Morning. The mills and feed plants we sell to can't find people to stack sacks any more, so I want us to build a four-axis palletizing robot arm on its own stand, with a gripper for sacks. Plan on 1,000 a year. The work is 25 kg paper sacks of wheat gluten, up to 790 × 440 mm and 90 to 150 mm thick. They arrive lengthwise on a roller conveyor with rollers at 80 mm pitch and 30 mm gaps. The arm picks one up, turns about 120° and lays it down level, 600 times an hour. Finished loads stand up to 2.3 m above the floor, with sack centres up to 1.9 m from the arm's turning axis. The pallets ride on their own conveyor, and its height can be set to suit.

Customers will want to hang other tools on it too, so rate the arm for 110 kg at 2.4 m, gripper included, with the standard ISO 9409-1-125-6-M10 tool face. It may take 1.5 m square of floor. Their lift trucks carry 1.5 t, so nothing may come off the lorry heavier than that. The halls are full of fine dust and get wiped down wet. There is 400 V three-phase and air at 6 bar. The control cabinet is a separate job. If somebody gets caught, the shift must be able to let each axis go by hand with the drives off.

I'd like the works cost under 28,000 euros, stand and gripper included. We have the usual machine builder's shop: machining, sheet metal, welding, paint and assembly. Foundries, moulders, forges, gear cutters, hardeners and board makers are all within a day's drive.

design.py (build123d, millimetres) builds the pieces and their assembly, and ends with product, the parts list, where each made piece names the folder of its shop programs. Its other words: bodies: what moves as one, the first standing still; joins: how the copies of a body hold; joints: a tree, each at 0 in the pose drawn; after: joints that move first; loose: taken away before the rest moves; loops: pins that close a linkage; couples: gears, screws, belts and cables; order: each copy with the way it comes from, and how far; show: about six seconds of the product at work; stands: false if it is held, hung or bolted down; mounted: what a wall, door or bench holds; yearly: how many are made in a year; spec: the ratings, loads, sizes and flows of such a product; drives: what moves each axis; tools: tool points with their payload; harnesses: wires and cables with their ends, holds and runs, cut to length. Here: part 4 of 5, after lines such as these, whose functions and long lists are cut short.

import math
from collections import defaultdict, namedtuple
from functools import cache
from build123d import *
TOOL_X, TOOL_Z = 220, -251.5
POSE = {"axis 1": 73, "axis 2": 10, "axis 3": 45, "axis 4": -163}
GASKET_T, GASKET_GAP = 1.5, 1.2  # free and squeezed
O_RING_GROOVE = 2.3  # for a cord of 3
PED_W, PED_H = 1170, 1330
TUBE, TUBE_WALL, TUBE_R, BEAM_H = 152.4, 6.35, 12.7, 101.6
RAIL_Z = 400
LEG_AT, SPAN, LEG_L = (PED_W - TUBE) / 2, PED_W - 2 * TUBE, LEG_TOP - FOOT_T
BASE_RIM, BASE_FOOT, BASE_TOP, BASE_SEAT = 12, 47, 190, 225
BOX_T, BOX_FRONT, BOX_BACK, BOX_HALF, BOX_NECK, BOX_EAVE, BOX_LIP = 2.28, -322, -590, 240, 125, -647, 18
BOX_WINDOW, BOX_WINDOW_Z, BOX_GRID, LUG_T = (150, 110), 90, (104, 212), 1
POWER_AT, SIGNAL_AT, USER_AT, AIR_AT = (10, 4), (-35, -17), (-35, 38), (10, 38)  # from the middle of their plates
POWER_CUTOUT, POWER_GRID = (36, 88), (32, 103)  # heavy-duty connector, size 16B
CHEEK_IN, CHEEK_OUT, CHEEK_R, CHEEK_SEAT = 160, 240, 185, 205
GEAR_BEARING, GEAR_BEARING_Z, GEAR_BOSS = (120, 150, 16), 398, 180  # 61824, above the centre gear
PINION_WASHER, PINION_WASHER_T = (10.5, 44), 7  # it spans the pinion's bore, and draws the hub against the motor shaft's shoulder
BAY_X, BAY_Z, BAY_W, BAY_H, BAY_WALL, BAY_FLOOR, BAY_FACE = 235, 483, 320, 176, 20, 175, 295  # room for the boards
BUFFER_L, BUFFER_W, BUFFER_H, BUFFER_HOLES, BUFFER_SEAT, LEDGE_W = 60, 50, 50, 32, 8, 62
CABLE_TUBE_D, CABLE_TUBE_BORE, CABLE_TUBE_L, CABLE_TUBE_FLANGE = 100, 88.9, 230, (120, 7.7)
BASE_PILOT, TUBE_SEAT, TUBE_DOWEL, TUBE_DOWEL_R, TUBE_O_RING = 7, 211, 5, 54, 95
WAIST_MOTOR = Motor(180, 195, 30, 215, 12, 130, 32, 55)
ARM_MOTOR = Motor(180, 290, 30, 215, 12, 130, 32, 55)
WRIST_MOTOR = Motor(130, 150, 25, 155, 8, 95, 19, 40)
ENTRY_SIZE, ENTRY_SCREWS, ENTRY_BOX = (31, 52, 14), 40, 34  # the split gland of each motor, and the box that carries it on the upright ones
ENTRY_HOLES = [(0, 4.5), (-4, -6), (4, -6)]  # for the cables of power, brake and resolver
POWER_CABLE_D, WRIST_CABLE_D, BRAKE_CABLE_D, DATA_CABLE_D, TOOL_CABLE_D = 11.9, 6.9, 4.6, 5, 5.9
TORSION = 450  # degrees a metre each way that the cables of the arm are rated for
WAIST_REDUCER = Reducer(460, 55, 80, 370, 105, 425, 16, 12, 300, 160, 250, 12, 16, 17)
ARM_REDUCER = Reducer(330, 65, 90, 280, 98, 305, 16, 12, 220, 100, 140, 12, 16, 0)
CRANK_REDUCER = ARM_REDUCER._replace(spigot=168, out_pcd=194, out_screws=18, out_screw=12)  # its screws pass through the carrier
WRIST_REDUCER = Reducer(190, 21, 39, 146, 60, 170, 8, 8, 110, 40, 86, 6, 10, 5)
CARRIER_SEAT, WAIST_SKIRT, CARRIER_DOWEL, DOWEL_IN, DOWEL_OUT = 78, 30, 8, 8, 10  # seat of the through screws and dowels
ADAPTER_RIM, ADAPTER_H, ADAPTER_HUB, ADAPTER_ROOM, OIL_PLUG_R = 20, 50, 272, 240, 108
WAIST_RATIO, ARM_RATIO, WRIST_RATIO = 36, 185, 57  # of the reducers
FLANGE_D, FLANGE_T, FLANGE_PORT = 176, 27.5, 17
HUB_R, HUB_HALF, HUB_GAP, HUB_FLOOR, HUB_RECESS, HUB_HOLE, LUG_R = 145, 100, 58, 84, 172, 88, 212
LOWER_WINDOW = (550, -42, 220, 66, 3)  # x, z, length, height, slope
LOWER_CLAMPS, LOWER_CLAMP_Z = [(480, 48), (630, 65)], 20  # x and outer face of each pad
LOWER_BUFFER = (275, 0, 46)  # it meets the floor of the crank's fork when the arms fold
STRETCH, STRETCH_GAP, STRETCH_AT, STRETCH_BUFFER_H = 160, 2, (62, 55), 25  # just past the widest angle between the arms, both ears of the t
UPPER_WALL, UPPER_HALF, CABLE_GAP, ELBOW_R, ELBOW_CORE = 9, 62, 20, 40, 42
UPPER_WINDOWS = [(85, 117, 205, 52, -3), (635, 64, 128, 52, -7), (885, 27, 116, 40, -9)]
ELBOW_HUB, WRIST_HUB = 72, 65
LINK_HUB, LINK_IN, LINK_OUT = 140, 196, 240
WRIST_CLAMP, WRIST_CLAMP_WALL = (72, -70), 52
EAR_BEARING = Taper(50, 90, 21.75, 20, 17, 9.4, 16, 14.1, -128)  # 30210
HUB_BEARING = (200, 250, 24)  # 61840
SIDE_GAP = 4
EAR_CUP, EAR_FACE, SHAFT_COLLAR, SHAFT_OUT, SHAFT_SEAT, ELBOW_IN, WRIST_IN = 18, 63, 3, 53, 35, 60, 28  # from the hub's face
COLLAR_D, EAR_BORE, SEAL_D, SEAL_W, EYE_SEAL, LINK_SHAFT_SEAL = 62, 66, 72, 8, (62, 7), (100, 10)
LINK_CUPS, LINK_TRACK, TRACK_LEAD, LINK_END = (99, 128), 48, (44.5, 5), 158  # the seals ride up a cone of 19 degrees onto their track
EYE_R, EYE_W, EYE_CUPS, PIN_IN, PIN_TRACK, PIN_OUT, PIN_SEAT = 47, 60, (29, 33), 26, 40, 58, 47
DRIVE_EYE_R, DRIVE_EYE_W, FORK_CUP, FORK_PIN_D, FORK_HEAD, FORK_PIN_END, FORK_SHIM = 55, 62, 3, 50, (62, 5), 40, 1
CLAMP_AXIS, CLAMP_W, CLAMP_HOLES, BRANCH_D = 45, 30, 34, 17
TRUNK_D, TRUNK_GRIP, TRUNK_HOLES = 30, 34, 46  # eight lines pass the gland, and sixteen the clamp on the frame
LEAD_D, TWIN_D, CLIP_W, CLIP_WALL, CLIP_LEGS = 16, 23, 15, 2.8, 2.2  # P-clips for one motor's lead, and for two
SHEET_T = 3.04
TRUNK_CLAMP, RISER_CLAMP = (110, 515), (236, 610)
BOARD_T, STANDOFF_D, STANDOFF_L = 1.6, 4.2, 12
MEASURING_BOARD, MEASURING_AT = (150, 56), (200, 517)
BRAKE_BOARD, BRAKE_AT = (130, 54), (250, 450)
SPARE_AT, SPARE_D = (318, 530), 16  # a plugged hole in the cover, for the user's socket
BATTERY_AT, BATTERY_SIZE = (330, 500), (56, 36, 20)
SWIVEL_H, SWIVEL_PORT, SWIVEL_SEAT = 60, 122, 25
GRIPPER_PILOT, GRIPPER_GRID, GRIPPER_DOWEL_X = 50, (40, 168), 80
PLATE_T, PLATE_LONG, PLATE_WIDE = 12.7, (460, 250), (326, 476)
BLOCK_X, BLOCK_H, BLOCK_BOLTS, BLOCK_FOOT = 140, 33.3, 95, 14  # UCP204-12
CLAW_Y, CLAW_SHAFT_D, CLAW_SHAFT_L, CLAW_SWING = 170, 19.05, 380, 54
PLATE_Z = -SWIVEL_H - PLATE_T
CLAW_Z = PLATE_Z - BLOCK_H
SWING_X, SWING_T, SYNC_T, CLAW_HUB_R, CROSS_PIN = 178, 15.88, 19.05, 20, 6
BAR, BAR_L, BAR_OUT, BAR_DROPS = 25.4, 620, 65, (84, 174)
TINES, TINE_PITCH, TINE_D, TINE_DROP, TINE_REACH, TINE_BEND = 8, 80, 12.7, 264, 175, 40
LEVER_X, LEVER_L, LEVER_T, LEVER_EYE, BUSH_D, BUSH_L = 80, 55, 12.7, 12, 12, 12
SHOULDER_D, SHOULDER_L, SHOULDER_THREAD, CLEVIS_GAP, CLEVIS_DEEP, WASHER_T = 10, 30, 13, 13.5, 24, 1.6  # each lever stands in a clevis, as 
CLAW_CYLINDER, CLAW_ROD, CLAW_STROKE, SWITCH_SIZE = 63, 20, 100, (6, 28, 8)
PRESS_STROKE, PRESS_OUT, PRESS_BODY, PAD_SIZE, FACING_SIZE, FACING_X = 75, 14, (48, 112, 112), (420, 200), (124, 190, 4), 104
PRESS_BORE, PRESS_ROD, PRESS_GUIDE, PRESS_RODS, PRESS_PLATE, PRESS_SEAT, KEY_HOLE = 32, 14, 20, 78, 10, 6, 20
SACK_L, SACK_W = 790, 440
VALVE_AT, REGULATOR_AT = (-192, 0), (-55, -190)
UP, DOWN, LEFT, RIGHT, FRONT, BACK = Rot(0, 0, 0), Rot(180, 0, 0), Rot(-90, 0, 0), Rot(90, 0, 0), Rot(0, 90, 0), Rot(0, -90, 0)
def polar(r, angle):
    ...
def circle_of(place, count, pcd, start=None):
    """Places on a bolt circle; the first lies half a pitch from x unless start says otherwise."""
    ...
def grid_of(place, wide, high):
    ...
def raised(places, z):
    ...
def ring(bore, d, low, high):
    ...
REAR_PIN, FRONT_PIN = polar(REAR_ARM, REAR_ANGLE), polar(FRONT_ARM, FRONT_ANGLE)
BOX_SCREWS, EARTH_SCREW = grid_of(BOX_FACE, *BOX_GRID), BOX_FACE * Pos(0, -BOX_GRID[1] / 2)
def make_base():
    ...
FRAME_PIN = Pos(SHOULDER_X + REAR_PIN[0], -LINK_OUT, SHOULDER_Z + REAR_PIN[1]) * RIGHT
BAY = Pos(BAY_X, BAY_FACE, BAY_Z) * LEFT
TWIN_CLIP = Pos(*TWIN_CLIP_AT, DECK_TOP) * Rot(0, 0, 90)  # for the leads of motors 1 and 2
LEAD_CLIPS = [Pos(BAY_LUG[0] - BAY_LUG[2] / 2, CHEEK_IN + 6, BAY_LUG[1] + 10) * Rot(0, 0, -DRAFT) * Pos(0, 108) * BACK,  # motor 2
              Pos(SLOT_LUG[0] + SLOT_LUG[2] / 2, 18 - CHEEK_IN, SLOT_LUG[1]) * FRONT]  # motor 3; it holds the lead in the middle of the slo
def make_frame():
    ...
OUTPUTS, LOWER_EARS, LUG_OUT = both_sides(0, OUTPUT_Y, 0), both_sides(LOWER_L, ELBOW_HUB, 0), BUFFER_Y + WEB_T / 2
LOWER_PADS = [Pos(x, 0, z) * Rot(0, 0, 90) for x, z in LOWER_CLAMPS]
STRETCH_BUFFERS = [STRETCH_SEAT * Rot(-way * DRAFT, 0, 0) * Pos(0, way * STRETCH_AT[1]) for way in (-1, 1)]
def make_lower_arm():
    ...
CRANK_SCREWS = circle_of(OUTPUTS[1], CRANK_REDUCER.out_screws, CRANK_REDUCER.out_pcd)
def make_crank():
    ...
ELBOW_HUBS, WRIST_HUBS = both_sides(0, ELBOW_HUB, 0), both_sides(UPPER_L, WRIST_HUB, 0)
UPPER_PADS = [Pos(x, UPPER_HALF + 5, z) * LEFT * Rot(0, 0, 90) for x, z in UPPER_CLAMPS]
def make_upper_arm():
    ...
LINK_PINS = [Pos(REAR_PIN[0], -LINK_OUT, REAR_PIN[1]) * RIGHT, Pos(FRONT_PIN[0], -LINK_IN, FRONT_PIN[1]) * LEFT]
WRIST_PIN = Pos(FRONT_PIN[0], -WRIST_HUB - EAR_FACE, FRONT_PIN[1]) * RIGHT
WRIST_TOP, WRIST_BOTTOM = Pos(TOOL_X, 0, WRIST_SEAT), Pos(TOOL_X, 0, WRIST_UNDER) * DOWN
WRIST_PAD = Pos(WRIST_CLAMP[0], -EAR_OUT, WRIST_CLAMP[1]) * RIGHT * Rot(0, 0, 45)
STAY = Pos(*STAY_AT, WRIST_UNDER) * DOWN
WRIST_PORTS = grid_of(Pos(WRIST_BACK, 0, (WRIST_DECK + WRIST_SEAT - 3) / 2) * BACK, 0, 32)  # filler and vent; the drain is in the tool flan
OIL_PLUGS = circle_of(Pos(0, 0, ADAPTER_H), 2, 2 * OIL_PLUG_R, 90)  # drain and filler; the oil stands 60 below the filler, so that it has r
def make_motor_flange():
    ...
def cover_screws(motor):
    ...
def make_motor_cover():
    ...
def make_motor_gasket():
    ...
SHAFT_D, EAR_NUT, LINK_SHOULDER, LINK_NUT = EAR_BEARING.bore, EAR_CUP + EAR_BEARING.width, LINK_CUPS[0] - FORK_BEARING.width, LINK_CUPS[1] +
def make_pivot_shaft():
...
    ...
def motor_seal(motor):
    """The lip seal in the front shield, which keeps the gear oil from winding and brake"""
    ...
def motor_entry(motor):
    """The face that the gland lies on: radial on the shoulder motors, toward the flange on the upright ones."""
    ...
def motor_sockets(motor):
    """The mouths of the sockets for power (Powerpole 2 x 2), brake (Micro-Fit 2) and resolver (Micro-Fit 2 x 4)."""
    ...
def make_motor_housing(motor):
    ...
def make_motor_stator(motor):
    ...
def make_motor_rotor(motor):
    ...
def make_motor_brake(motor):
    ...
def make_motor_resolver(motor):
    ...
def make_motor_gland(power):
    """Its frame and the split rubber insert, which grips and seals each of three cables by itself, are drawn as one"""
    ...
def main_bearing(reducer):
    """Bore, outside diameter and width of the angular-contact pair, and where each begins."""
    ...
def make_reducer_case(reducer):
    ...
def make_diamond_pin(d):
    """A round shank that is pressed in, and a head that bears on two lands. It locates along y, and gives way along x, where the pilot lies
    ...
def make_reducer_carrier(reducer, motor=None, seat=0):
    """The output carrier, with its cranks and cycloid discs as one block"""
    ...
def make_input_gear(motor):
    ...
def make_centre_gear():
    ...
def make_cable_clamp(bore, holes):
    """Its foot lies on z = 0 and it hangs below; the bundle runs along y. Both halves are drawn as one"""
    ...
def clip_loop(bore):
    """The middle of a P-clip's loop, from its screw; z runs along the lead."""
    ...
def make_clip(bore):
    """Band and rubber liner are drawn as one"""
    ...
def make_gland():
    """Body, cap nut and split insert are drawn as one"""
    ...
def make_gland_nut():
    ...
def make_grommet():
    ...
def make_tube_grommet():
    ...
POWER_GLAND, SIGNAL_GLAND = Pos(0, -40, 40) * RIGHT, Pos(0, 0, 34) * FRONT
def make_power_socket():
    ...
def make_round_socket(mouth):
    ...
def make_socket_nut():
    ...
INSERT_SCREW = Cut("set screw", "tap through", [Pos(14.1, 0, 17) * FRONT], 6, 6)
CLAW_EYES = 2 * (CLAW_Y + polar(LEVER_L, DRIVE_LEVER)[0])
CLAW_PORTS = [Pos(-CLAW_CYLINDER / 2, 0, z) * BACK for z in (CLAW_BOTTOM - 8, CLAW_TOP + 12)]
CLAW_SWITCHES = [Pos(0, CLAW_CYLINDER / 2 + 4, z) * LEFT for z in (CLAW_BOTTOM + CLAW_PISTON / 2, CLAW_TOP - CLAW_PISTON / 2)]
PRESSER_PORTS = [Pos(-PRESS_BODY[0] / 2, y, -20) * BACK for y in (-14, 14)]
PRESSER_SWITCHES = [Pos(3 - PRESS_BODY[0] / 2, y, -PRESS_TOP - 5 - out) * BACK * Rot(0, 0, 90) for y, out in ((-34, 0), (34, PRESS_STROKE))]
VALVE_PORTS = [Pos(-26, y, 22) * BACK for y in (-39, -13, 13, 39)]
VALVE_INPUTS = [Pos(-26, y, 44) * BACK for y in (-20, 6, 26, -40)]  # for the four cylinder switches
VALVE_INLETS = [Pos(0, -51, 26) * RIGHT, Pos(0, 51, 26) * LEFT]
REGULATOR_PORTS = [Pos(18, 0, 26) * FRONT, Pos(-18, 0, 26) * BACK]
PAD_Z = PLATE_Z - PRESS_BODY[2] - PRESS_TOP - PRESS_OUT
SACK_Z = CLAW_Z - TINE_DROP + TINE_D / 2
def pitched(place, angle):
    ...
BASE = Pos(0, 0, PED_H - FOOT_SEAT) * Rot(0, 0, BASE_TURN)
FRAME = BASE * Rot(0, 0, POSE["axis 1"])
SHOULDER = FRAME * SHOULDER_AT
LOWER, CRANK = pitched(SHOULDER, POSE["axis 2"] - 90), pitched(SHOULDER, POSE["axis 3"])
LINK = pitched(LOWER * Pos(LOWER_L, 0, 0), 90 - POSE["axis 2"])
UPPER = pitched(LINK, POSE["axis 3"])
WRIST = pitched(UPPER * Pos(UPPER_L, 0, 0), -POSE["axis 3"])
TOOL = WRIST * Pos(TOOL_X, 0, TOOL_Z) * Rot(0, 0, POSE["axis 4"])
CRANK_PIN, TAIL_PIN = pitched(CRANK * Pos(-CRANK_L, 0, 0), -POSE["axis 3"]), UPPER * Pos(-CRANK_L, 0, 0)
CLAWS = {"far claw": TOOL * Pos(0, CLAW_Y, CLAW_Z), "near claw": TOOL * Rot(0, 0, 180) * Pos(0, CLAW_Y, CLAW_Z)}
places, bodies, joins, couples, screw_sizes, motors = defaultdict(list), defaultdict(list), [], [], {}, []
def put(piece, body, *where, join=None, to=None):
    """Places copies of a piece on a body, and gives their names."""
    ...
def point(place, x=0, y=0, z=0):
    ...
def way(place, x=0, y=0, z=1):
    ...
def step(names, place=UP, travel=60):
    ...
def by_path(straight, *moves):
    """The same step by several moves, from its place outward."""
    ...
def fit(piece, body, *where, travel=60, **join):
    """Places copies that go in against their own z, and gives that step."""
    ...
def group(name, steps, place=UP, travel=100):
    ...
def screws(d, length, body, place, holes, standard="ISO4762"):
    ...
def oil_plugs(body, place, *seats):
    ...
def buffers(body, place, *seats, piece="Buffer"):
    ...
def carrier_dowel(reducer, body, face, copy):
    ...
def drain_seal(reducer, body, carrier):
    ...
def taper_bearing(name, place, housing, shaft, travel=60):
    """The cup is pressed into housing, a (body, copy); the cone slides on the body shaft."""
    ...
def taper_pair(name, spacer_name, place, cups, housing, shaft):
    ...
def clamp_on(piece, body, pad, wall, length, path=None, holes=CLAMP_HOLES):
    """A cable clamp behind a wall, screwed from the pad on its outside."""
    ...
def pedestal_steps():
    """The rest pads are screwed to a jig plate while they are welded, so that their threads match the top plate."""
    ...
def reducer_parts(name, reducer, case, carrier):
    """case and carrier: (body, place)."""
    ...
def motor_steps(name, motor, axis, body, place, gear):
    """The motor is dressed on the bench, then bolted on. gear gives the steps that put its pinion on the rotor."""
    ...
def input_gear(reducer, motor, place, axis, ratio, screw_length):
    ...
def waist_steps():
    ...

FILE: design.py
def clinch_nuts(d, sheet, place, holes):
    return fit(f"Clinch nut M{d}", "base", *[place * p * DOWN for p in raised(holes.places, -BOX_T)], travel=10, join="press", to=sheet)


PLATES = {piece: BASE * BOX_REAR * panel * Pos(0, 0, GASKET_GAP) for piece, panel in PANELS.items()}
POWER_SOCKET = PLATES["Connector plate"] * Pos(*POWER_AT, BOX_T)
SOCKETS = {piece: PLATES["Signal plate"] * Pos(*at, BOX_T) for piece, at in ROUND_SOCKETS.items()}


def panel_steps(piece, *fittings):
    """One of the box's plates, fitted out on the bench, goes on over its gasket."""
    place = PLATES[piece]
    goes_on = group(piece.lower(), [{"put": put(piece, "base", place)}, *fittings], place) if fittings else [fit(piece, "base", place)]
    return [fit("Box gasket", "base", place * Pos(0, 0, -GASKET_GAP)), *goes_on, screws(5, 10, "base", place, raised(PANEL_SCREWS, BOX_T), "ISO7380")]


def box_steps():
    back = BASE * BOX_REAR * Pos(0, 0, -BOX_T)
    shell = [{"put": put("Box wall", "base", BASE)}, *group("box back", [{"put": put("Box back", "base", back)}, clinch_nuts(5, "Box back-1", back, *BOX_BACK_CUTS)], back),
             step(put("Box floor", "base", BASE * Pos(0, 0, BASE_RIM), join="weld", to="Box wall-1"), DOWN), fit("Box roof", "base", BASE * Pos(0, 0, BASE_TOP), join="weld", to="Box wall-1"),
             fit("Trunk gland", "base", BASE * GLAND), fit("Gland nut", "base", BASE * GLAND * Pos(0, 0, -BOX_T) * DOWN)]
    joins.extend(["Box back-1", other, "weld"] for other in ("Box wall-1", "Box floor-1", "Box roof-1"))
    return [*group("connector box", shell, BASE * BACK), screws(8, 12, "base", BASE, raised(BOX_SCREWS, BOX_T)), screws(6, 12, "base", BASE, raised([EARTH_SCREW], BOX_T + LUG_T)),
            *panel_steps("Connector plate", clinch_nuts(4, "Connector plate-1", PLATES["Connector plate"], *PANEL_CUTS), fit("Power socket", "base", POWER_SOCKET),
                         screws(4, 10, "base", POWER_SOCKET, grid_of(Pos(0, 0, 4), *POWER_GRID), "ISO7380")),
            *panel_steps("Signal plate", *[fit(piece, "base", place) for piece, place in SOCKETS.items()], fit("Socket nut", "base", *[p * DOWN for p in raised(SOCKETS.values(), -BOX_T)]))]


def shoulder_drive(axis, name, reducer, body, link, output):
    """Three lists of steps: the reducer goes into its cheek, the motor flange closes it, and the motor follows."""
    case = SHOULDER * output
    flange = case * Pos(0, 0, reducer.high)
    motor = flange * Pos(0, 0, ADAPTER_H) * Rot(0, 0, 90 if axis == 2 else -90)
    return ([step(reducer_parts(name, reducer, ("frame", case), (body, link * output)), case, 140)],
            [fit(f"O-ring {reducer.body + 1}x3", "frame", flange * Pos(0, 0, -O_RING_GROOVE / 2)), fit("Motor flange", "frame", flange),
             screws(12, 70, "frame", flange, circle_of(Pos(0, 0, ADAPTER_RIM), reducer.screws, reducer.pcd)), *oil_plugs("frame", flange, *OIL_PLUGS)],
            motor_steps("Arm motor", ARM_MOTOR, axis, "frame", motor, input_gear(name, ARM_MOTOR, motor, axis, ARM_RATIO, 45)))


def shoulder_steps():
    """The screws of axis 2 are driven through the open right cheek and the crank's bore; those of axis 3 from outside, through its carrier, whose face has a liquid gasket."""
    bearing = LOWER * Pos(0, HUB_BEARING[2] - HUB_HALF, 0) * RIGHT
    bench = [{"put": put("Lower arm", "lower arm", LOWER)}, *buffers("lower arm", LOWER, Pos(*LOWER_BUFFER)),
             *[s for seat in STRETCH_BUFFERS for s in buffers("lower arm", LOWER, seat, piece="Stretch buffer")],
             carrier_dowel(ARM_REDUCER, "lower arm", LOWER * OUTPUTS[0], "Lower arm-1"),
             step(put("Hub bearing outer ring", "lower arm", bearing, join="press", to="Lower arm-1") + put("Hub bearing inner ring", "crank", bearing), bearing),
             step(put("Crank", "crank", CRANK), bearing, 220), carrier_dowel(CRANK_REDUCER, "crank", CRANK * OUTPUTS[1], "Crank-1")]
    steps = group("lower arm", bench, LOWER * FRONT, 400)
    reducer, flange, motor = shoulder_drive(2, "Arm reducer", ARM_REDUCER, "lower arm", LOWER, OUTPUTS[0])
    inner = screws(16, 80, "lower arm", LOWER, circle_of(Pos(0, HUB_FLOOR, 0) * RIGHT, ARM_REDUCER.out_screws, ARM_REDUCER.out_pcd))
    steps += [*reducer, *flange, {**inner, "travel": 2 * CHEEK_OUT}, *motor]
    reducer, flange, motor = shoulder_drive(3, "Crank reducer", CRANK_REDUCER, "crank", CRANK, OUTPUTS[1])
    return [*steps, *reducer, screws(12, 100, "crank", CRANK, raised(CRANK_SCREWS, CARRIER_SEAT)), *flange, *motor]


def stub_shaft(piece, hub):
    return fit(piece, "upper arm", UPPER * hub, travel=150, join="press", to="Upper arm-1")


def ear_steps(hub, ear, closure, at):
    """Seal, bearing and locknut go into an ear, over its stub shaft, and a cap or a second seal closes it."""
    return [fit("Ear seal", ear[0], hub * Pos(0, 0, SEAL_W), travel=180, join="press", to=ear[1]), taper_bearing("Ear bearing", hub * Pos(0, 0, EAR_CUP), ear, "upper arm", 180),
            fit("Locknut KM10", "upper arm", hub * Pos(0, 0, EAR_NUT), travel=140), step(put(closure, ear[0], hub * Pos(0, 0, EAR_FACE) * at, join="press", to=ear[1]), hub, 120)]


def eye_bearings(place, eye, pin):
    """Two opposed bearings and a seal in a levelling rod's eye; place is the root of its pin."""
    return [*taper_pair("Eye bearing", "Eye spacer", place, EYE_CUPS, eye, pin), step(put("Eye seal", eye[0], place * Pos(0, 0, SIDE_GAP), join="press", to=eye[1]), place * DOWN)]


def arm_steps():
    elbow, wrist = ("lower arm", "Lower arm-1"), ("wrist", "Wrist housing-1")
    steps = [step(put("Upper arm", "upper arm", UPPER), LOWER * FRONT, 250), stub_shaft("Elbow shaft", ELBOW_HUBS[0]), stub_shaft("Link shaft", ELBOW_HUBS[1]),
             screws(16, 150, "upper arm", UPPER, raised(ELBOW_HUBS[:1], SHAFT_SEAT)),
             *ear_steps(UPPER * ELBOW_HUBS[0], elbow, "Elbow cover", UP), *ear_steps(UPPER * ELBOW_HUBS[1], elbow, "Link shaft seal", DOWN), *group("wrist", wrist_steps(), UPPER * FRONT, 200)]
    for hub in WRIST_HUBS:
        steps += [stub_shaft("Pivot shaft", hub), screws(12, 80, "upper arm", UPPER, raised([hub], SHAFT_SEAT)), *ear_steps(UPPER * hub, wrist, "Ear cap", Pos(0, 0, 2))]

    forks = [(CRANK_PIN, "crank", "Crank-1"), (TAIL_PIN, "upper arm", "Upper arm-1")]
    bench = [{"put": put("Drive rod", "drive rod", pitched(CRANK_PIN, POSE["axis 2"] - 90))}]
    for fork, body, _ in forks:
        bench += taper_pair("Fork bearing", "Fork spacer", fork * LEFT, (-FORK_CUP, FORK_CUP), ("drive rod", "Drive rod-1"), body)
        bench += [step(put("Fork seal", "drive rod", end * Pos(0, 0, DRIVE_EYE_W / 2) * DOWN, join="press", to="Drive rod-1"), end) for end in (fork * LEFT, fork * RIGHT)]
    steps += group("drive rod", bench, CRANK * BACK, 200)
    for fork, body, copy in forks:
        steps += [fit("Fork pin", body, fork * RIGHT, travel=120, join="press", to=copy), fit("Fork shim", body, fork * LEFT * Pos(0, 0, FORK_SEAT)),
                  fit("Fork sleeve", body, fork * LEFT, join="press", to=copy), screws(12, 40, body, fork * LEFT, [Pos(0, 0, FORK_SCREW_SEAT)])]
    return steps


ROD_PINS = [(FRAME * FRAME_PIN, "frame", "Frame-1"), (LINK * LINK_PINS[0], "link", "Link-1"), (LINK * LINK_PINS[1], "link", "Link-1"), (WRIST * WRIST_PIN, "wrist", "Wrist housing-1")]


def levelling_steps():
    hub, middle = LINK * ELBOW_HUBS[1], SIDE_GAP + EYE_W / 2
    eyes = 2 * [("lower rod", "Lower rod-1")] + 2 * [("upper rod", "Upper rod-1")]
    pins = [[fit("Rod pin", body, place, join="press", to=copy), screws(10, 90, body, place, [Pos(0, 0, PIN_SEAT)])] for place, body, copy in ROD_PINS]
    bearings = [eye_bearings(place, eye, body) for eye, (place, body, _) in zip(eyes, ROD_PINS)]
    closes = [[fit("Locknut KM6", body, place * Pos(0, 0, PIN_NUT), travel=30), fit("Eye cap", eye[0], place * Pos(0, 0, SIDE_GAP + EYE_W + 1), travel=20, join="press", to=eye[1])]
              for eye, (place, body, _) in zip(eyes, ROD_PINS)]
    lower = put("Lower rod", "lower rod", pitched(SHOULDER * Pos(REAR_PIN[0], -LINK_OUT - middle, REAR_PIN[1]), POSE["axis 2"] - 90))
    upper = put("Upper rod", "upper rod", pitched(LINK * Pos(FRONT_PIN[0], middle - LINK_IN, FRONT_PIN[1]), POSE["axis 3"]))
    link = [{"put": put("Link", "link", LINK)}, *taper_pair("Fork bearing", "Link spacer", hub, LINK_CUPS, ("link", "Link-1"), "upper arm"),
            step(put("Link seal", "link", hub * Pos(0, 0, LINK_HUB - ELBOW_HUB), join="press", to="Link-1"), hub * DOWN), *pins[1], *pins[2],
            *group("upper rod", [{"put": upper}, *bearings[2], *bearings[3]], ROD_PINS[2][0]), *closes[2]]
    return [*pins[0], *pins[3], *group("link", link, hub, 130), fit("Locknut KM8", "upper arm", hub * Pos(0, 0, LINK_NUT)),
            fit("Link cap", "link", hub * Pos(0, 0, LINK_OUT - ELBOW_HUB + 1), join="press", to="Link-1"), *closes[3],
            *group("lower rod", [{"put": lower}, *bearings[0], *bearings[1]], hub), *closes[0], *closes[1]]


def wrist_steps():
    case, motor = WRIST * Pos(TOOL_X, 0, TOOL_Z + FLANGE_T), WRIST * WRIST_TOP * Rot(0, 0, 90)
    carrier = TOOL * Pos(0, 0, FLANGE_T)
    flange = [{"put": put("Tool flange", "gripper", TOOL)}, carrier_dowel(WRIST_REDUCER, "gripper", carrier, "Tool flange-1"), fit("Wrist oil plug", "gripper", TOOL * WRIST_DRAIN, travel=20)]
    return [{"put": put("Wrist housing", "wrist", WRIST)}, fit(f"O-ring {WRIST_REDUCER.body + 1}x3", "wrist", case * Pos(0, 0, WRIST_REDUCER.high - O_RING_GROOVE / 2) * DOWN),
            step(reducer_parts("Wrist reducer", WRIST_REDUCER, ("wrist", case), ("gripper", carrier)), DOWN),
            screws(8, 35, "wrist", case, circle_of(Pos(0, 0, WRIST_REDUCER.low) * DOWN, WRIST_REDUCER.screws, WRIST_REDUCER.pcd)),
            step(drain_seal(WRIST_REDUCER, "gripper", carrier), DOWN), *group("tool flange", flange, DOWN), screws(10, 25, "gripper", TOOL, FLANGE_SCREWS),
            fit("Wrist oil plug", "wrist", *[WRIST * p for p in WRIST_PORTS], travel=20),
            *motor_steps("Wrist motor", WRIST_MOTOR, 4, "wrist", motor, input_gear("Wrist reducer", WRIST_MOTOR, motor, 4, WRIST_RATIO, 40))]


BELOW = [0, 0, -260]
BARREL = TOOL * Pos(-LEVER_X, CLAW_EYES / 2, CLAW_Z + polar(LEVER_L, DRIVE_LEVER)[1]) * RIGHT
VALVE, REGULATOR = (TOOL * Pos(*at, -SWIVEL_H) for at in (VALVE_AT, REGULATOR_AT))


def pivot_steps(body, pivot, *way_in):
    """A shoulder screw through a clevis and its lever, with washer and nut; pivot is their middle, and its z points to the head."""
    end = pivot * Pos(0, 0, -SHOULDER_L / 2)
    parts = [("Shoulder screw", end, SHOULDER_L + SHOULDER_THREAD + 1), ("Pivot washer", end * DOWN, SHOULDER_THREAD + 1), ("Pivot nut", end * DOWN * Pos(0, 0, WASHER_T), SHOULDER_THREAD)]
    return [by_path(fit(piece, body, place), way(place, z=travel), *way_in) for piece, place, travel in parts]


def claw_steps(body, shaft, levers, comes_from):
    claw = CLAWS[body]
    across = lambda x, thick, angle=0: claw * Plane.YZ.offset(x - thick / 2).location * Rot(0, 0, angle)
    end = lambda x: claw * (FRONT if x > 0 else BACK)
    pin = lambda x, angle, hub: fit("Cross pin", body, claw * Pos(x, 0, 0) * Rot(angle, 0, 0), join="press", to=hub["put"][0])
    steps = [{"put": put(shaft, body, claw)}]
    for x, angle in levers:
        place = across(x, LEVER_T, angle)
        lever = {"put": put("Claw lever", body, place)}
        bush = fit("Lever bush", body, place * Pos(LEVER_L, 0, (LEVER_T - BUSH_L) / 2), join="press", to=lever["put"][0])
        steps += [*group(f"lever {len(places['Claw lever'])}", [lever, bush], end(x), 135), pin(x, angle, lever)]
    for x in (-BLOCK_X, BLOCK_X):
        insert = claw * Plane((x, 0, 0), (0, 0, -1), (-x, 0, 0)).location
        steps += [step(put("Pillow block", "gripper", claw * Pos(x, 0, BLOCK_H) * DOWN) + put("Pillow block inner ring", body, insert), end(x), 80),
                  screws(6, 6, body, insert, raised(INSERT_SCREW.places, CLAW_SHAFT_D / 2 + 6 - 14.1), "ISO4026")]
    for x in (-SWING_X, SWING_X):
        steps.append(step(put("Swing arm", body, across(x, SWING_T)), end(x), 40))
        steps.append(pin(x, -40, steps[-1]))
    return [*group(body, steps, comes_from, 150), by_path(screws(10, 25, "gripper", claw, grid_of(Pos(0, 0, BLOCK_H - BLOCK_FOOT) * DOWN, 2 * BLOCK_X, BLOCK_BOLTS)), BELOW)]


def rake_steps(body):
    claw = CLAWS[body]
    top, guide = (claw * Pos(0, BAR_OUT, -drop) for drop in BAR_DROPS)
    rake = [{"put": put("Guide bar", body, guide)}, step(put("Tine", body, *[top * Pos(x, 0, -BAR / 2) for x in TINE_X]), DOWN, 110),
            screws(6, 6, body, guide, [Pos(x, TINE_D / 2 + 6, 0) * LEFT for x in TINE_X], "ISO4026"), fit("Top bar", body, top), screws(6, 35, body, top, [Pos(x, 0, BAR / 2) for x in TINE_X])]
    return [*group(f"{body} rake", rake, DOWN, 150), screws(8, 40, body, claw, [Pos(x, BAR_FACE + 22, -drop) * LEFT for x in (-SWING_X, SWING_X) for drop in BAR_DROPS])]


def swivel_steps():
    return [fit("Swivel stay", "wrist", WRIST * STAY), fit("Tool dowel", "gripper", TOOL * TOOL_DOWEL * Pos(0, 0, -DOWEL_IN), join="press", to="Tool flange-1"),
            step(put("Swivel rotor", "gripper", TOOL) + put("Swivel stator", "wrist", WRIST * Pos(TOOL_X, 0, TOOL_Z)), DOWN), screws(10, 45, "gripper", TOOL, raised(TOOL_SCREWS, SWIVEL_SEAT))]


OFF_DECK = [way(FRAME, -60, -70, 0), way(FRAME, -350, 0, 0)]  # past motor 1, and out to the rear


def harness_steps():
    """The harness is drawn through the empty arms. Each clamp is closed on it at a window, slid to its place, and screwed from outside."""
    steps = []
    for pad, length in zip(LOWER_PADS, (40, 55)):
        x, _, z = pad.position
        steps += clamp_on("Branch clamp", "lower arm", LOWER * pad, z - LOWER_CLAMP_Z, length, [way(LOWER, 0, 0, -5), way(LOWER, LOWER_WINDOW[0] - x, 0, -27.5), way(LOWER, 0, 160, 0)])
    for pad, (x, z, *_) in zip(UPPER_PADS, UPPER_WINDOWS):
        steps += clamp_on("Branch clamp", "upper arm", UPPER * pad, UPPER_WALL + 5, 25, [way(UPPER, 0, -20, 0), way(UPPER, x - pad.position.X, 0, z - pad.position.Z), way(UPPER, 0, 120, 0)])
    steps += clamp_on("Branch clamp", "wrist", WRIST * WRIST_PAD, WRIST_CLAMP_WALL, 65, [way(WRIST, -150, 0, -150)])
    for piece, seat in (("Twin clip", TWIN_CLIP), *[("Lead clip", seat) for seat in LEAD_CLIPS]):
        clipped = [fit(piece, "frame", FRAME * seat, travel=30), screws(6, 12, "frame", FRAME, raised([seat], CLIP_LEGS))]
        steps += [by_path(part, [0, 0, 42], *OFF_DECK) for part in clipped] if seat is TWIN_CLIP else clipped
    return steps


def motor_closing_steps():
    """Each motor's plugs go in through its entry. The gland is closed round the cables and screwed on, and the cover follows."""
    steps = []
    for motor, body, place in motors:
        entry, end, size = place * motor_entry(motor), place * Pos(0, 0, motor.length + GASKET_GAP), "Wrist motor" if motor is WRIST_MOTOR else "Motor"
        gland = [fit(f"{size} gland", body, entry, travel=20), screws(5, 25, body, entry, grid_of(Pos(0, 0, ENTRY_SIZE[2]), 0, ENTRY_SCREWS))]
        steps += [by_path(part, [0, 0, -26], way(FRAME, 0, -140, 0), OFF_DECK[-1]) for part in gland] if motor is WAIST_MOTOR else gland
        steps += [fit(f"{size} gasket", body, place * Pos(0, 0, motor.length)), fit(f"{size} cover", body, end), screws(5, 30, body, end, cover_screws(motor))]
    return steps


def gripper_steps():
    """The gripper is built whole on the bench. It goes onto the swivel's pilot with its own dowel, and its four screws are driven through the presser pad."""
    under, pad = TOOL * Pos(0, 0, PLATE_Z), TOOL * Pos(0, 0, PAD_Z)
    link = TOOL * Plane(SYNC_FAR + Vector(LEVER_X, 0, 0), SYNC_NEAR - SYNC_FAR, (-1, 0, 0)).location
    bench = [{"put": put("Gripper plate", "gripper", under)}, fit("Tool dowel", "gripper", under * Pos(GRIPPER_DOWEL_X, 0, PLATE_T - DOWEL_IN), join="press", to="Gripper plate-1"),
             *claw_steps("far claw", "Far claw shaft", FAR_LEVERS, DOWN), step(put("Sync link", "sync link", link * LEFT * Pos(0, 0, -SYNC_T / 2)), link * FRONT, 200),
             *pivot_steps("sync link", link, [0, 0, 60]), *claw_steps("near claw", "Near claw shaft", NEAR_LEVERS, TOOL * RIGHT), *pivot_steps("sync link", link * Pos(SYNC_L, 0), BELOW),
             step(put("Presser cylinder", "gripper", under) + put("Presser slide", "presser", pad * DOWN), DOWN, 240), screws(6, 16, "gripper", under, raised(PRESSER_SCREWS, PRESS_SEAT)),
             fit("Cylinder switch", "gripper", *[under * p for p in PRESSER_SWITCHES], travel=15, join="clamp", to="Presser cylinder-1"),
             fit("Valve block", "gripper", VALVE), fit("Regulator", "gripper", REGULATOR), screws(5, 20, "gripper", TOOL, raised(VALVE_SCREWS + REGULATOR_SCREWS, 8 - SWIVEL_H)),
             *group("claw cylinder", [{"put": put("Claw cylinder", "claw cylinder", BARREL) + put("Claw piston", "claw piston", BARREL)},
                                      fit("Cylinder switch", "claw cylinder", *[BARREL * p for p in CLAW_SWITCHES], join="clamp", to="Claw cylinder-1")], DOWN, 200),
             *pivot_steps("claw cylinder", BARREL * FRONT, BELOW), *pivot_steps("claw piston", BARREL * Pos(0, 0, CLAW_EYES) * FRONT, BELOW),
             step(put("Presser pad", "presser", pad), DOWN, 120), screws(6, 12, "presser", pad * DOWN, raised(PAD_SCREWS, SHEET_T), "ISO7380"),
             fit("Presser facing", "presser", *grid_of(pad * DOWN * Pos(0, 0, SHEET_T), 2 * FACING_X, 0), join="glue", to="Presser pad-1"), *rake_steps("far claw"), *rake_steps("near claw")]
    return [*group("gripper", bench, DOWN), by_path(screws(10, 30, "gripper", under * DOWN, GRIPPER_SCREWS), [0, 0, -360])]


COVER = FRAME * BAY * Pos(0, 0, GASKET_GAP)
BOARDS = {piece: COVER * on_cover(at) * Pos(0, 0, SHEET_T - STANDOFF_L) * DOWN for piece, at in (("Measuring board", MEASURING_AT), ("Brake board", BRAKE_AT))}

POWER_PLUG, SIGNAL_PLUG = POWER_SOCKET * Pos(0, 0, 26), SOCKETS["Signal socket"] * Pos(0, 0, 18)


def closing_steps():
    bench = [{"put": put("Board cover", "frame", COVER)}, step(put("Standoff", "frame", *[COVER * p * Pos(0, 0, SHEET_T) * DOWN for p in STANDOFFS], join="press", to="Board cover-1"), COVER),
             fit("Button guard", "frame", COVER * GUARD_AT * Pos(0, 0, SHEET_T), join="glue", to="Board cover-1"), *[fit(piece, "frame", place) for piece, place in BOARDS.items()],
             fit("Cover plug", "frame", COVER * on_cover(SPARE_AT) * Pos(0, 0, SHEET_T), join="press", to="Board cover-1"),
             fit("Battery", "frame", COVER * on_cover(BATTERY_AT) * DOWN), screws(3, 6, "frame", COVER, [p * Pos(0, 0, SHEET_T - STANDOFF_L - BOARD_T) * DOWN for p in STANDOFFS] + raised(BATTERY_SCREWS, 3))]
    return [fit("Board cover gasket", "frame", FRAME * BAY), *group("board cover", bench, COVER), screws(5, 12, "frame", COVER, raised(COVER_HOLES, SHEET_T), "ISO7380"), *panel_steps("Blanking plate"),
            fit("Power plug", "base", POWER_PLUG, join="press", to="Power socket-1"), fit("Signal plug", "base", SIGNAL_PLUG, join="press", to="Signal socket-1")]  # held by locking levers and a coupling nut


order = [*pedestal_steps(), *waist_steps(), *box_steps(), *shoulder_steps(), *arm_steps(), *levelling_steps(), *swivel_steps(), *harness_steps(), *motor_closing_steps(),
         *gripper_steps(), *closing_steps(), step(put("Sack", "sack", TOOL * Pos(0, 0, SACK_Z)), TOOL * BACK, SACK_L)]


# ---------------------------------------------------------------- wiring
# Drives, contactors and the stop circuit stand in the controller's cabinet. At a stop the drives brake, RELEASE drops and the brakes close; then the contactors open.
# Once open, they short the windings of motors 2 and 3, so that an arm released by hand sinks instead of falling. A battery in the cabinet keeps up the +24V for the brakes' buttons.
# 3 x 400 V from the four drives: power socket to motors 1 (10 A, 27 at peak), 2 and 3 (15 A, 40 at peak) on 40 A contacts and 4 x 4, and to motor 4 (3.6 A, 10.5 at peak) on 16 A contacts and 4 x 0.75.
# The plugs under the motors' covers bear 600 V and 45 A. At the axes' top speeds the motors turn at 3020, 3390, 3700 and 3800 rpm, and induce 347, 329, 359 and 323 V.
# The screen of each motor cable is bonded at both ends: in a clamp on the power socket, and in the motor's gland.
# PE: the socket's leading contact, which also earths hood and housing, to the earth screw that bonds box and base; and a core of its own to each motor.
# 24 V 3 A, RELEASE and +24V: power socket to the brake board, which fuses both and feeds each brake on 2 x 0.34, by RELEASE or by its button.
# 24 V 0.2 A and RS-422: signal socket to the measuring board, which reads each resolver on 6 x 0.14, screened. 3.6 V from the battery keeps the turn counts.
# 24 V 0.3 A, screened: user socket, through the swivel's slip ring, to the two valves and the four cylinder switches. Air at 6 bar: inlet, swivel, regulator, valves, cylinders.
# A sack, 87 to 152 thick, is held if half a second after PRESS the pad has left PAD UP and not reached PAD DOWN; PAD DOWN reports an empty gripper.

def end_on(copy, by, place, z=0, **more):
    return {"on": copy, "by": by, "at": point(place, z=z), "out": way(place), **more}


def place_of(copy):
    piece, number = copy.rsplit("-", 1)
    return places[piece][int(number) - 1]


def held_by(copy, grip=Pos(0, 0, -CLAMP_AXIS) * LEFT):
    return {"by": copy, "at": point(place_of(copy) * grip), "along": way(place_of(copy) * grip)}


def cable(kind, d, start, end, nets, amps, first=(1, 1), colours=("white", "brown", "green", "yellow", "grey", "pink", "blue", "red", "black", "violet", "orange")):
    return {"kind": kind, "d": d, "from": start, "to": end, "cores": [[net, str(first[0] + k), str(first[1] + k), colour, 0 if net == "PE" else amps] for k, (net, colour) in enumerate(zip(nets, colours))]}


def hose(d, start, end):
    return {"kind": f"PU hose {d}x{d - 2}", "d": d, "from": start, "to": end}


def resolver_nets(axis):
    """The last is the screen."""
    return [f"EXC{(axis + 1) // 2}", "GND", *[f"{winding}{axis}{end}" for winding in ("SIN", "COS") for end in "PN"], "GND"]


def arm_harness():
    inner = {piece: place * DOWN for piece, place in SOCKETS.items()}
    swivel = [WRIST * Pos(TOOL_X - SWIVEL_PORT, y, TOOL_Z - 6.8) for y in (14, -14)]
    ends = {"power": end_on("Connector plate-1", "heavy-duty 21", POWER_SOCKET * DOWN, 14, drawn="Power socket-1", amps=40), "signal": end_on("Signal plate-1", "M17 8", inner["Signal socket"], 18, drawn="Signal socket-1"),
            "user": end_on("Signal plate-1", "M12 12", inner["User socket"], 18, drawn="User socket-1"), "air": end_on("Air inlet-1", "fitting", inner["Air inlet"], 18),
            "slip ring": end_on("Swivel stator-1", "M12 12", swivel[0]), "swivel air": end_on("Swivel stator-1", "fitting", swivel[1]),
            "earth": {"on": "Cap screw M6x12-1", "by": "ring M6", "at": point(BASE * EARTH_SCREW, z=BOX_T), "out": [0, 0, 1], "row": way(BASE * EARTH_SCREW)},
            "link": {"board": "Measuring board-1", "ref": "J1"}, "brakes": {"board": "Brake board-1", "ref": "J1"}}
    torsion = lambda cores: f"{cores} torsion robot cable for {TORSION} degrees a metre"
    data = torsion("6x0.14 screened twisted-pair")
    cables = [cable(torsion("4x0.75"), 6.4, "power", "brakes", POWER_NETS[16:20], 2.7, (17, 1)), cable(data, DATA_CABLE_D, "signal", "link", LINK_NETS, 0.2),
              cable(torsion("10x0.14 screened"), TOOL_CABLE_D, "user", "slip ring", VALVE_NETS, 0.3), hose(8, "air", "swivel air")]
    holds = {name: held_by(clamp) for name, clamp in (("frame", "Trunk clamp-1"), ("riser", "Branch clamp-1"), ("lower 1", "Branch clamp-2"), ("lower 2", "Branch clamp-3"),
                                                      ("upper 1", "Branch clamp-4"), ("upper 2", "Branch clamp-5"), ("wrist", "Branch clamp-6"))}
    holds.update({name: held_by(clip, clip_loop(bore)) for name, clip, bore in (("deck", "Twin clip-1", TWIN_D), ("clip 2", "Lead clip-1", LEAD_D), ("clip 3", "Lead clip-2", LEAD_D))})
    wires, tails, phases = [["PE", "power.21", "earth.1", "4 mm2 green-yellow"]], [], ("brown", "black", "grey", "green-yellow")
    for k, (resolver, gland, size, d, amps, lengths) in enumerate([
            ("Waist motor resolver-1", "Motor gland-1", 4, POWER_CABLE_D, 10, (150, 145, 140)), ("Arm motor resolver-1", "Motor gland-2", 4, POWER_CABLE_D, 15, (100, 115, 120)),
            ("Arm motor resolver-2", "Motor gland-3", 4, POWER_CABLE_D, 15, (100, 115, 120)), ("Wrist motor resolver-1", "Wrist motor gland-1", 0.75, WRIST_CABLE_D, 3.6, (120, 115, 124))], 1):
        (motor, body, _), entry, nets, plugs = motors[k - 1], place_of(gland), POWER_NETS[4 * k - 4:4 * k], [f"motor {k} {line}" for line in ("power", "brake", "resolver")]
        holds[f"motor {k}"] = {"at": point(entry, z=ENTRY_SIZE[2] + 53), "along": way(entry), "body": body}
        ends[f"jacket {k}"] = {"on": gland, "by": "strip", "at": point(entry, *ENTRY_HOLES[0], -3), "along": way(entry, z=-1), "after": gland}
        for plug, by, socket, hole, length in zip(plugs, ("Powerpole 2x2", "Micro-Fit 2", "Micro-Fit 2x4"), motor_sockets(motor), ENTRY_HOLES, lengths):
            mouth, stripped = place_of(resolver) * socket, [10, f"jacket {k}"] if plug == plugs[0] else []
            ends[plug], holds[f"{plug} seal"] = end_on(resolver, by, mouth, row=way(mouth, 1, 0, 0)), held_by(gland, Pos(*hole, ENTRY_SIZE[2] / 2))
            corner = [] if motor is ARM_MOTOR else [point(entry, hole[0] + x, hole[1], z) for x, z in ((-7, -18), (-26, -25))]
            tails.append([f"motor {k}", 60.5, f"{plug} seal", *stripped, length, *corner, plug])
        for line, board in (("resolver", "Measuring board-1"), ("brake", "Brake board-1")):
            ends[f"{line} {k}"] = {"board": board, "ref": f"J{k + 1}", "keyed": "housing colour"}
        cables += [cable(torsion(f"4x{size} screened 600 V"), d, "power", f"jacket {k}", nets, amps, (4 * k - 3, 1), phases),
                   cable(torsion("2x0.34"), BRAKE_CABLE_D, f"brake {k}", plugs[1], [f"BRAKE{k}", "GND"], 0.75),
                   cable(data, DATA_CABLE_D, f"resolver {k}", plugs[2], resolver_nets(k), 0.04)]
        wires += [[net, f"jacket {k}.{pin}", f"{plugs[0]}.{pin}", f"{size} mm2 flex 600 V {colour}", 0 if net == "PE" else amps] for pin, (net, colour) in enumerate(zip(nets, phases), 1)]
    holds["box"] = {"by": "Trunk gland-1", "at": point(BASE * GLAND, z=10), "along": way(BASE * GLAND)}
    holds["bay"] = {"by": "Grommet-1", "at": point(place_of("Grommet-1"), z=(CHEEK_IN - BAY_FLOOR) / 2), "along": way(COVER)}
    holds["fork"] = {"at": point(FRAME, TRUNK_CLAMP[0] + 40, 0, TRUNK_CLAMP[1]), "along": way(FRAME, 1, 0, 0), "body": "frame"}
    holds["split"] = {"at": point(FRAME * TWIN_CLIP * clip_loop(TWIN_D), z=20), "along": way(FRAME, -1, 0, 0), "body": "frame"}
    sleeved, tied = (lambda *via, cover=cover: {"via": list(via), "cover": cover} for cover in ("braid", "ties"))
    # The trunk hangs free from the gland, clear of base and top plate, and rises on axis 1. It is clamped untwisted with that axis at 0, and its lines lie greased in their braid.
    # 165 degrees are 205 a metre over its free length, and 390 a metre if the 425 mm along the axis took them all.
    rise = [point(BASE, -200, 0, 78), point(BASE, -60, 0, 95), point(BASE, 5, 0, 200), point(BASE, 0, 0, 300), point(FRAME, -10, 0, 430), point(FRAME, 25, 0, 495)]
    runs = [sleeved("power", 320, "box"), ["power", 300, "earth"], ["signal", 335, "box"], ["user", 340, "box"], ["air", 305, "box"],
            sleeved("box", 810, *rise, "frame"), sleeved("frame", 40, "fork"),
            sleeved("fork", 180, point(FRAME, 208, 50, 480), point(FRAME, 165, 98, 452), "deck", 20, "split"), tied("split", 133, "motor 1"),
            tied("split", 230, point(FRAME, 28, 160, 465), "clip 2", 385, point(FRAME, 130, 450, 515), "motor 2"),
            tied("fork", 185, point(FRAME, 215, -55, 495), "clip 3", 452, point(FRAME, 250, -450, 505), "motor 3"),
            sleeved("frame", 320, point(FRAME, 65, 35, 510), point(FRAME, 110, 75, 505), point(FRAME, 200, 100, 490), "bay"), *[["bay", length, plug] for plug, length in BAY_LEADS.items()],
            sleeved("fork", 145, "riser", 670, point(SHOULDER), "lower 1", 152, "lower 2", 700, point(LINK, 35, 0, -65), point(UPPER, 110, 0, 110), "upper 1", 490, "upper 2", 370, point(WRIST), "wrist"),
            sleeved("wrist", 235, point(WRIST, 120, 20, -95), point(WRIST, 150, 78, -100), point(WRIST, 195, 86, -100), "motor 4"), ["wrist", 170, "slip ring"], ["wrist", 195, "swivel air"], *tails]
    # The sockets are wired on the bench, and the gland's split insert is closed round the bundle once that is drawn in
    return {"name": "Arm", "after": "Swivel stator-1", "ends": ends, "holds": holds, "runs": runs, "cables": cables, "wires": wires}


def lead(name, start, end, run, line, **more):
    return {"name": name, "ends": {"a": start, "b": end}, "runs": [["a", *run, "b"]], "cables": [line], **more}


def air_line(name, d, start, end, length, after, *points):
    return lead(name, end_on(start[0], "fitting", *start[1:]), end_on(end[0], "fitting", *end[1:]), [length, *points], hose(d, "a", "b"), after=after)


def round_plate(port):
    """Where a line from the valve block passes under the end of the gripper plate."""
    return point(TOOL, -PLATE_LONG[0] / 2 - 15, port.position.Y, PLATE_Z - 20)


def floor_lines():
    """They are tied together down the pedestal's front, and leave over the low rails toward the cabinet."""
    rail = RAIL_Z + TUBE / 2 + 18
    ends = {"power": end_on("Power socket-1", "heavy-duty 21", POWER_PLUG * POWER_GLAND, 30, drawn="Power plug-1", amps=40), "signal": end_on("Signal socket-1", "M17 8", SIGNAL_PLUG * SIGNAL_GLAND, 40, drawn="Signal plug-1"),
            "user": end_on("User socket-1", "M12 12", place_of("User socket-1"), 18), "air": end_on("Air inlet-1", "fitting", place_of("Air inlet-1"), 18),
            "cabinet": {"by": "open", "at": [PED_W / 2 + 135, -320, rail], "out": [-1, 0, 0]}}
    holds = {"upper tie": {"at": point(BASE, -675, -30, 55), "along": way(BASE, 0, -1, -0.5)}, "lower tie": {"at": point(BASE, -660, -170, -220), "along": [0, 0, -1]}}
    runs = [["signal", 190, "upper tie"], ["user", 285, "upper tie"], ["air", 245, "upper tie"], {"via": ["upper tie", 335, "lower tie"], "cover": "ties"}, ["power", 260, "lower tie"],
            {"via": ["lower tie", 1160, [245, -PED_W / 2 - 25, 700], [310, -SPAN / 2, rail + 20], [SPAN / 2, -320, rail], "cabinet"], "cover": "ties"}]
    lines = (("power", "grey 13x4 + 8x1.5 screened floor cable", 23), ("signal", "8x0.25 screened twisted-pair floor cable", 11), ("user", "10x0.25 screened floor cable", 7), ("air", "yellow PU hose 8x6", 8))
    return {"name": "Floor lines", "ends": ends, "holds": holds, "runs": runs, "cables": [{"kind": kind, "d": d, "from": end, "to": "cabinet"} for end, kind, d in lines]}


# Power socket: 1 to 12 are the 40 A contacts, 13 to 20 those for 16 A, and 21 is the leading PE contact of its frame. The floor cable has a core for each.
POWER_NETS = [*[net for k in range(1, 5) for net in (f"U{k}", f"V{k}", f"W{k}", "PE")], "+24V", "RELEASE", "GND", "GND", "PE"]
LINK_NETS = ["+24V", "GND", "TXP", "TXN", "RXP", "RXN", "GND"]  # the last is the screen
SWITCH_NETS = ["PAD UP", "PAD DOWN", "ARE SHUT", "ARE OPEN"]
VALVE_NETS = ["CLAWS OPEN", "24V TOOL", "CLAWS SHUT", "PRESS", *SWITCH_NETS, "0V", "0V", "SCREEN"]
BAY_LEADS = {"link": 175, "brakes": 160, **{f"{part} {k}": 170 for part in ("resolver", "brake") for k in range(1, 5)}}
SWIVEL_OUTLETS = [TOOL * Rot(0, 0, angle) * Pos(98, 0, 12 - SWIVEL_H) * FRONT for angle in (-60, 120)]
SWITCH_OUTLETS = [Pos(0, 10, SWITCH_SIZE[2]), Pos(0, -SWITCH_SIZE[1] / 2, SWITCH_SIZE[2] - 2) * RIGHT, *2 * [Pos(-SWITCH_SIZE[0] / 2, 0, SWITCH_SIZE[2] - 2) * BACK]]
harnesses = [
    arm_harness(),
    {"name": "Battery lead", "after": "Battery-1", "ends": {"cell": end_on("Battery-1", "lead", place_of("Battery-1") * Pos(-18, 0, BATTERY_SIZE[2]), row=way(COVER, 0, 1, 0)), "board": {"board": "Measuring board-1", "ref": "J6"}},
     "runs": [["cell", 70, "board"]], "wires": [["VBAT", "cell.1", "board.1", "AWG24 red", 0.01], ["GND", "cell.2", "board.2", "AWG24 black", 0.01]]},
    lead("Valve cable", end_on("Swivel rotor-1", "lead", SWIVEL_OUTLETS[1]), end_on("Valve block-1", "M12 12", VALVE * VALVE_INLETS[1], 5), [220],
         cable("10x0.14 screened cable", TOOL_CABLE_D, "a", "b", VALVE_NETS, 0.3)),
    *[lead(f"Switch lead {k}", end_on(f"Cylinder switch-{k}", "lead", place_of(f"Cylinder switch-{k}") * outlet), end_on("Valve block-1", "M8 3", VALVE * socket, 5, keyed="number on the plug"),
           [length, round_plate(socket)], cable("3x0.14 robot cable", 3.2, "a", "b", ["24V TOOL", "0V", net], 0.01, colours=("brown", "blue", "black")), after="@claw cylinder")
      for k, (net, outlet, socket, length) in enumerate(zip(SWITCH_NETS, SWITCH_OUTLETS, VALVE_INPUTS, (345, 390, 270, 265)), 1)],
    air_line("Supply hose", 8, ("Swivel rotor-1", SWIVEL_OUTLETS[0]), ("Regulator-1", REGULATOR * REGULATOR_PORTS[0], 5), 160, "@gripper"),
    air_line("Valve hose", 8, ("Regulator-1", REGULATOR * REGULATOR_PORTS[1], 5), ("Valve block-1", VALVE * VALVE_INLETS[0], 5), 200, "Regulator-1"),
    *[air_line(f"Presser {move} hose", 6, ("Valve block-1", VALVE * valve, 5), ("Presser cylinder-1", place_of("Presser cylinder-1") * port, 14), 300, "Valve block-1", round_plate(valve))
      for move, valve, port in zip(("up", "down"), VALVE_PORTS[1:3], PRESSER_PORTS)],
    *[air_line(f"Claws {move} hose", 6, ("Valve block-1", VALVE * valve, 5), ("Claw cylinder-1", BARREL * port, 16), length, "@claw cylinder")
      for move, valve, port, length in zip(("open", "shut"), VALVE_PORTS[::-3], CLAW_PORTS, (250, 225))],
    floor_lines(),
]


def copies(piece, shape):
    return [place * shape for place in places[piece]]


if __name__ == "__main__":
    assembly = Compound(children=[
        *copies("Foot plate", make_foot_plate()),  # Foot plate
        *copies("Leg", make_leg()),  # Leg
        *copies("Foot rib", make_foot_rib()),  # Foot rib
        *copies("Low rail", make_low_rail()),  # Low rail
        *copies("Top beam", make_top_beam()),  # Top beam
        *copies("Top plate", make_top_plate()),  # Top plate
        *copies("Gusset plate", make_gusset_plate()),  # Gusset plate
        *copies("Rest pad", make_rest_pad()),  # Rest pad
        *copies("Plate shim", make_plate_shim()),  # Plate shim
        *copies("Cap screw M16x40", make_screw("ISO4762", 16, 40)),  # Cap screw M16x40
        *copies("Waist reducer case", make_reducer_case(WAIST_REDUCER)),  # Waist reducer case
        *copies("Waist reducer carrier", make_reducer_carrier(WAIST_REDUCER)),  # Waist reducer carrier
        *copies("Waist reducer seal", make_lip_seal(*main_bearing(WAIST_REDUCER)[0][:2], 10)),  # Waist reducer seal
        *copies("Waist reducer bearing", make_ball_bearing(*main_bearing(WAIST_REDUCER)[0])),  # Waist reducer bearing
        *copies("Waist reducer centre gear", make_centre_gear()),  # Waist reducer centre gear
        *copies("Gear bearing inner ring", make_bearing_ring(*GEAR_BEARING, outer=False)),  # Gear bearing inner ring
        *copies("Gear bearing outer ring", make_bearing_ring(*GEAR_BEARING, outer=True)),  # Gear bearing outer ring
        *copies("Frame", make_frame()),  # Frame
        *copies("O-ring 371x3", make_o_ring(371)),  # O-ring 371x3
        *copies("Cap screw M12x45", make_screw("ISO4762", 12, 45)),  # Cap screw M12x45
        *copies("Stop pin", make_stop_pin()),  # Stop pin
        *copies("Set screw M10x12", make_screw("ISO4026", 10, 12)),  # Set screw M10x12
        *copies("Base", make_base()),  # Base
        *copies("Tube dowel", ring(0, TUBE_DOWEL, 0, 16)),  # Tube dowel
        *copies("Carrier dowel", make_diamond_pin(CARRIER_DOWEL)),  # Carrier dowel
        *copies("O-ring 22x3", make_o_ring(22)),  # O-ring 22x3
        *copies("Cable tube", make_cable_tube()),  # Cable tube
        *copies("O-ring 95x3", make_o_ring(95)),  # O-ring 95x3
        *copies("Cap screw M16x70", make_screw("ISO4762", 16, 70)),  # Cap screw M16x70
        *copies("Tube seal", make_lip_seal(CABLE_TUBE_D, 120, 12)),  # Tube seal
        *copies("Tube grommet", make_tube_grommet()),  # Tube grommet
        *copies("Cable bracket", make_cable_bracket()),  # Cable bracket
        *copies("Trunk clamp", make_cable_clamp(TRUNK_GRIP, TRUNK_HOLES)),  # Trunk clamp
        *copies("Cap screw M6x16", make_screw("ISO4762", 6, 16)),  # Cap screw M6x16
        *copies("Branch clamp", make_cable_clamp(BRANCH_D, CLAMP_HOLES)),  # Branch clamp
        *copies("Lead clip", make_clip(LEAD_D)),  # Lead clip
        *copies("Twin clip", make_clip(TWIN_D)),  # Twin clip
        *copies("Base washer", ring(25, 44, 0, 4)),  # Base washer
        *copies("Bolt M24x80", make_screw("ISO4017", 24, 80)),  # Bolt M24x80
        *copies("Guide sleeve", make_guide_sleeve()),  # Guide sleeve
        *copies("Waist motor housing", make_motor_housing(WAIST_MOTOR)),  # Waist motor housing
        *copies("Waist motor stator", make_motor_stator(WAIST_MOTOR)),  # Waist motor stator
        *copies("Waist motor brake", make_motor_brake(WAIST_MOTOR)),  # Waist motor brake
        *copies("Waist motor resolver", make_motor_resolver(WAIST_MOTOR)),  # Waist motor resolver
        *copies("Waist motor bearing", make_ball_bearing(*motor_bearing(WAIST_MOTOR))),  # Waist motor bearing
        *copies("Waist motor seal", make_lip_seal(*motor_seal(WAIST_MOTOR))),  # Waist motor seal
        *copies("Waist motor rotor", make_motor_rotor(WAIST_MOTOR)),  # Waist motor rotor
        *copies("Waist pinion", make_waist_pinion()),  # Waist pinion
        *copies("Pinion washer", ring(*PINION_WASHER, 0, PINION_WASHER_T)),  # Pinion washer
        *copies("Bolt M10x55", make_screw("ISO4017", 10, 55)),  # Bolt M10x55
        *copies("O-ring 135x3", make_o_ring(135)),  # O-ring 135x3
        *copies("Motor gasket", make_motor_gasket()),  # Motor gasket
        *copies("Motor cover", make_motor_cover()),  # Motor cover
        *copies("Cap screw M5x30", make_screw("ISO4762", 5, 30)),  # Cap screw M5x30
        *copies("Motor gland", make_motor_gland(POWER_CABLE_D)),  # Motor gland
        *copies("Wrist motor gland", make_motor_gland(WRIST_CABLE_D)),  # Wrist motor gland
        *copies("Cap screw M5x25", make_screw("ISO4762", 5, 25)),  # Cap screw M5x25
        *copies("Cap screw M12x35", make_screw("ISO4762", 12, 35)),  # Cap screw M12x35
        *copies("Copper ring", make_copper_ring()),  # Copper ring
        *copies("Oil plug", make_oil_plug()),  # Oil plug
        *copies("Buffer", make_buffer(BUFFER_H)),  # Buffer
        *copies("Stretch buffer", make_buffer(STRETCH_BUFFER_H)),  # Stretch buffer
        *copies("Cap screw M8x20", make_screw("ISO4762", 8, 20)),  # Cap screw M8x20
        *copies("Grommet", make_grommet()),  # Grommet
        *copies("Cap screw M8x16", make_screw("ISO4762", 8, 16)),  # Cap screw M8x16
        *copies("Box wall", make_box_wall()),  # Box wall
        *copies("Box back", make_box_back()),  # Box back
        *copies("Clinch nut M5", make_clinch_nut(5)),  # Clinch nut M5
        *copies("Box floor", make_box_floor()),  # Box floor
        *copies("Box roof", make_box_roof()),  # Box roof
        *copies("Trunk gland", make_gland()),  # Trunk gland
        *copies("Gland nut", make_gland_nut()),  # Gland nut
        *copies("Box gasket", make_box_gasket()),  # Box gasket
        *copies("Signal plate", make_signal_plate()),  # Signal plate
        *copies("Connector plate", make_connector_plate()),  # Connector plate
        *copies("Clinch nut M4", make_clinch_nut(4)),  # Clinch nut M4
        *copies("Power socket", make_power_socket()),  # Power socket
        *copies("Button screw M4x10", make_screw("ISO7380", 4, 10)),  # Button screw M4x10
        *copies("Signal socket", make_round_socket(18)),  # Signal socket
        *copies("User socket", make_round_socket(6)),  # User socket
        *copies("Air inlet", make_round_socket(8)),  # Air inlet
        *copies("Socket nut", make_socket_nut()),  # Socket nut
        *copies("Cap screw M8x12", make_screw("ISO4762", 8, 12)),  # Cap screw M8x12
        *copies("Cap screw M6x12", make_screw("ISO4762", 6, 12)),  # Cap screw M6x12
        *copies("Lower arm", make_lower_arm()),  # Lower arm
        *copies("Cap screw M6x40", make_screw("ISO4762", 6, 40)),  # Cap screw M6x40
        *copies("Cap screw M6x55", make_screw("ISO4762", 6, 55)),  # Cap screw M6x55
        *copies("Hub bearing outer ring", make_bearing_ring(*HUB_BEARING, outer=True)),  # Hub bearing outer ring
        *copies("Hub bearing inner ring", make_bearing_ring(*HUB_BEARING, outer=False)),  # Hub bearing inner ring
        *copies("Crank", make_crank()),  # Crank
        *copies("Arm reducer case", make_reducer_case(ARM_REDUCER)),  # Arm reducer case
        *copies("Arm reducer carrier", make_reducer_carrier(ARM_REDUCER, ARM_MOTOR, ARM_REDUCER.high + ADAPTER_H)),  # Arm reducer carrier
        *copies("Arm reducer seal", make_lip_seal(*main_bearing(ARM_REDUCER)[0][:2], 10)),  # Arm reducer seal
        *copies("Arm reducer bearing", make_ball_bearing(*main_bearing(ARM_REDUCER)[0])),  # Arm reducer bearing
        *copies("Cap screw M16x80", make_screw("ISO4762", 16, 80)),  # Cap screw M16x80
        *copies("Crank reducer case", make_reducer_case(CRANK_REDUCER)),  # Crank reducer case
        *copies("Crank reducer carrier", make_reducer_carrier(CRANK_REDUCER, ARM_MOTOR, CRANK_REDUCER.high + ADAPTER_H)),  # Crank reducer carrier
        *copies("Crank reducer seal", make_lip_seal(*main_bearing(CRANK_REDUCER)[0][:2], 10)),  # Crank reducer seal
        *copies("Crank reducer bearing", make_ball_bearing(*main_bearing(CRANK_REDUCER)[0])),  # Crank reducer bearing
        *copies("Crank reducer input gear", make_input_gear(ARM_MOTOR)),  # Crank reducer input gear
        *copies("Cap screw M12x100", make_screw("ISO4762", 12, 100)),  # Cap screw M12x100
        *copies("O-ring 281x3", make_o_ring(281)),  # O-ring 281x3
        *copies("Motor flange", make_motor_flange()),  # Motor flange
        *copies("Cap screw M12x70", make_screw("ISO4762", 12, 70)),  # Cap screw M12x70
        *copies("Arm motor housing", make_motor_housing(ARM_MOTOR)),  # Arm motor housing
        *copies("Arm motor stator", make_motor_stator(ARM_MOTOR)),  # Arm motor stator
        *copies("Arm motor brake", make_motor_brake(ARM_MOTOR)),  # Arm motor brake
        *copies("Arm motor resolver", make_motor_resolver(ARM_MOTOR)),  # Arm motor resolver
        *copies("Arm motor bearing", make_ball_bearing(*motor_bearing(ARM_MOTOR))),  # Arm motor bearing
        *copies("Arm motor seal", make_lip_seal(*motor_seal(ARM_MOTOR))),  # Arm motor seal
        *copies("Arm motor rotor", make_motor_rotor(ARM_MOTOR)),  # Arm motor rotor
        *copies("Arm reducer input gear", make_input_gear(ARM_MOTOR)),  # Arm reducer input gear
        *copies("Cap screw M10x45", make_screw("ISO4762", 10, 45)),  # Cap screw M10x45
        *copies("Upper arm", make_upper_arm()),  # Upper arm
        *copies("Cap screw M6x25", make_screw("ISO4762", 6, 25)),  # Cap screw M6x25
        *copies("Pivot shaft", make_pivot_shaft()),  # Pivot shaft
        *copies("Cap screw M12x80", make_screw("ISO4762", 12, 80)),  # Cap screw M12x80
        *copies("Elbow shaft", make_elbow_shaft()),  # Elbow shaft
        *copies("Cap screw M16x150", make_screw("ISO4762", 16, 150)),  # Cap screw M16x150
        *copies("Elbow cover", make_elbow_cover()),  # Elbow cover
        *copies("Ear seal", make_lip_seal(SHAFT_D, SEAL_D, SEAL_W)),  # Ear seal
        *copies("Ear bearing cup", make_cup(EAR_BEARING)),  # Ear bearing cup
        *copies("Ear bearing cone", make_cone(EAR_BEARING)),  # Ear bearing cone
        *copies("Locknut KM10", make_locknut(SHAFT_D, 70, 11)),  # Locknut KM10
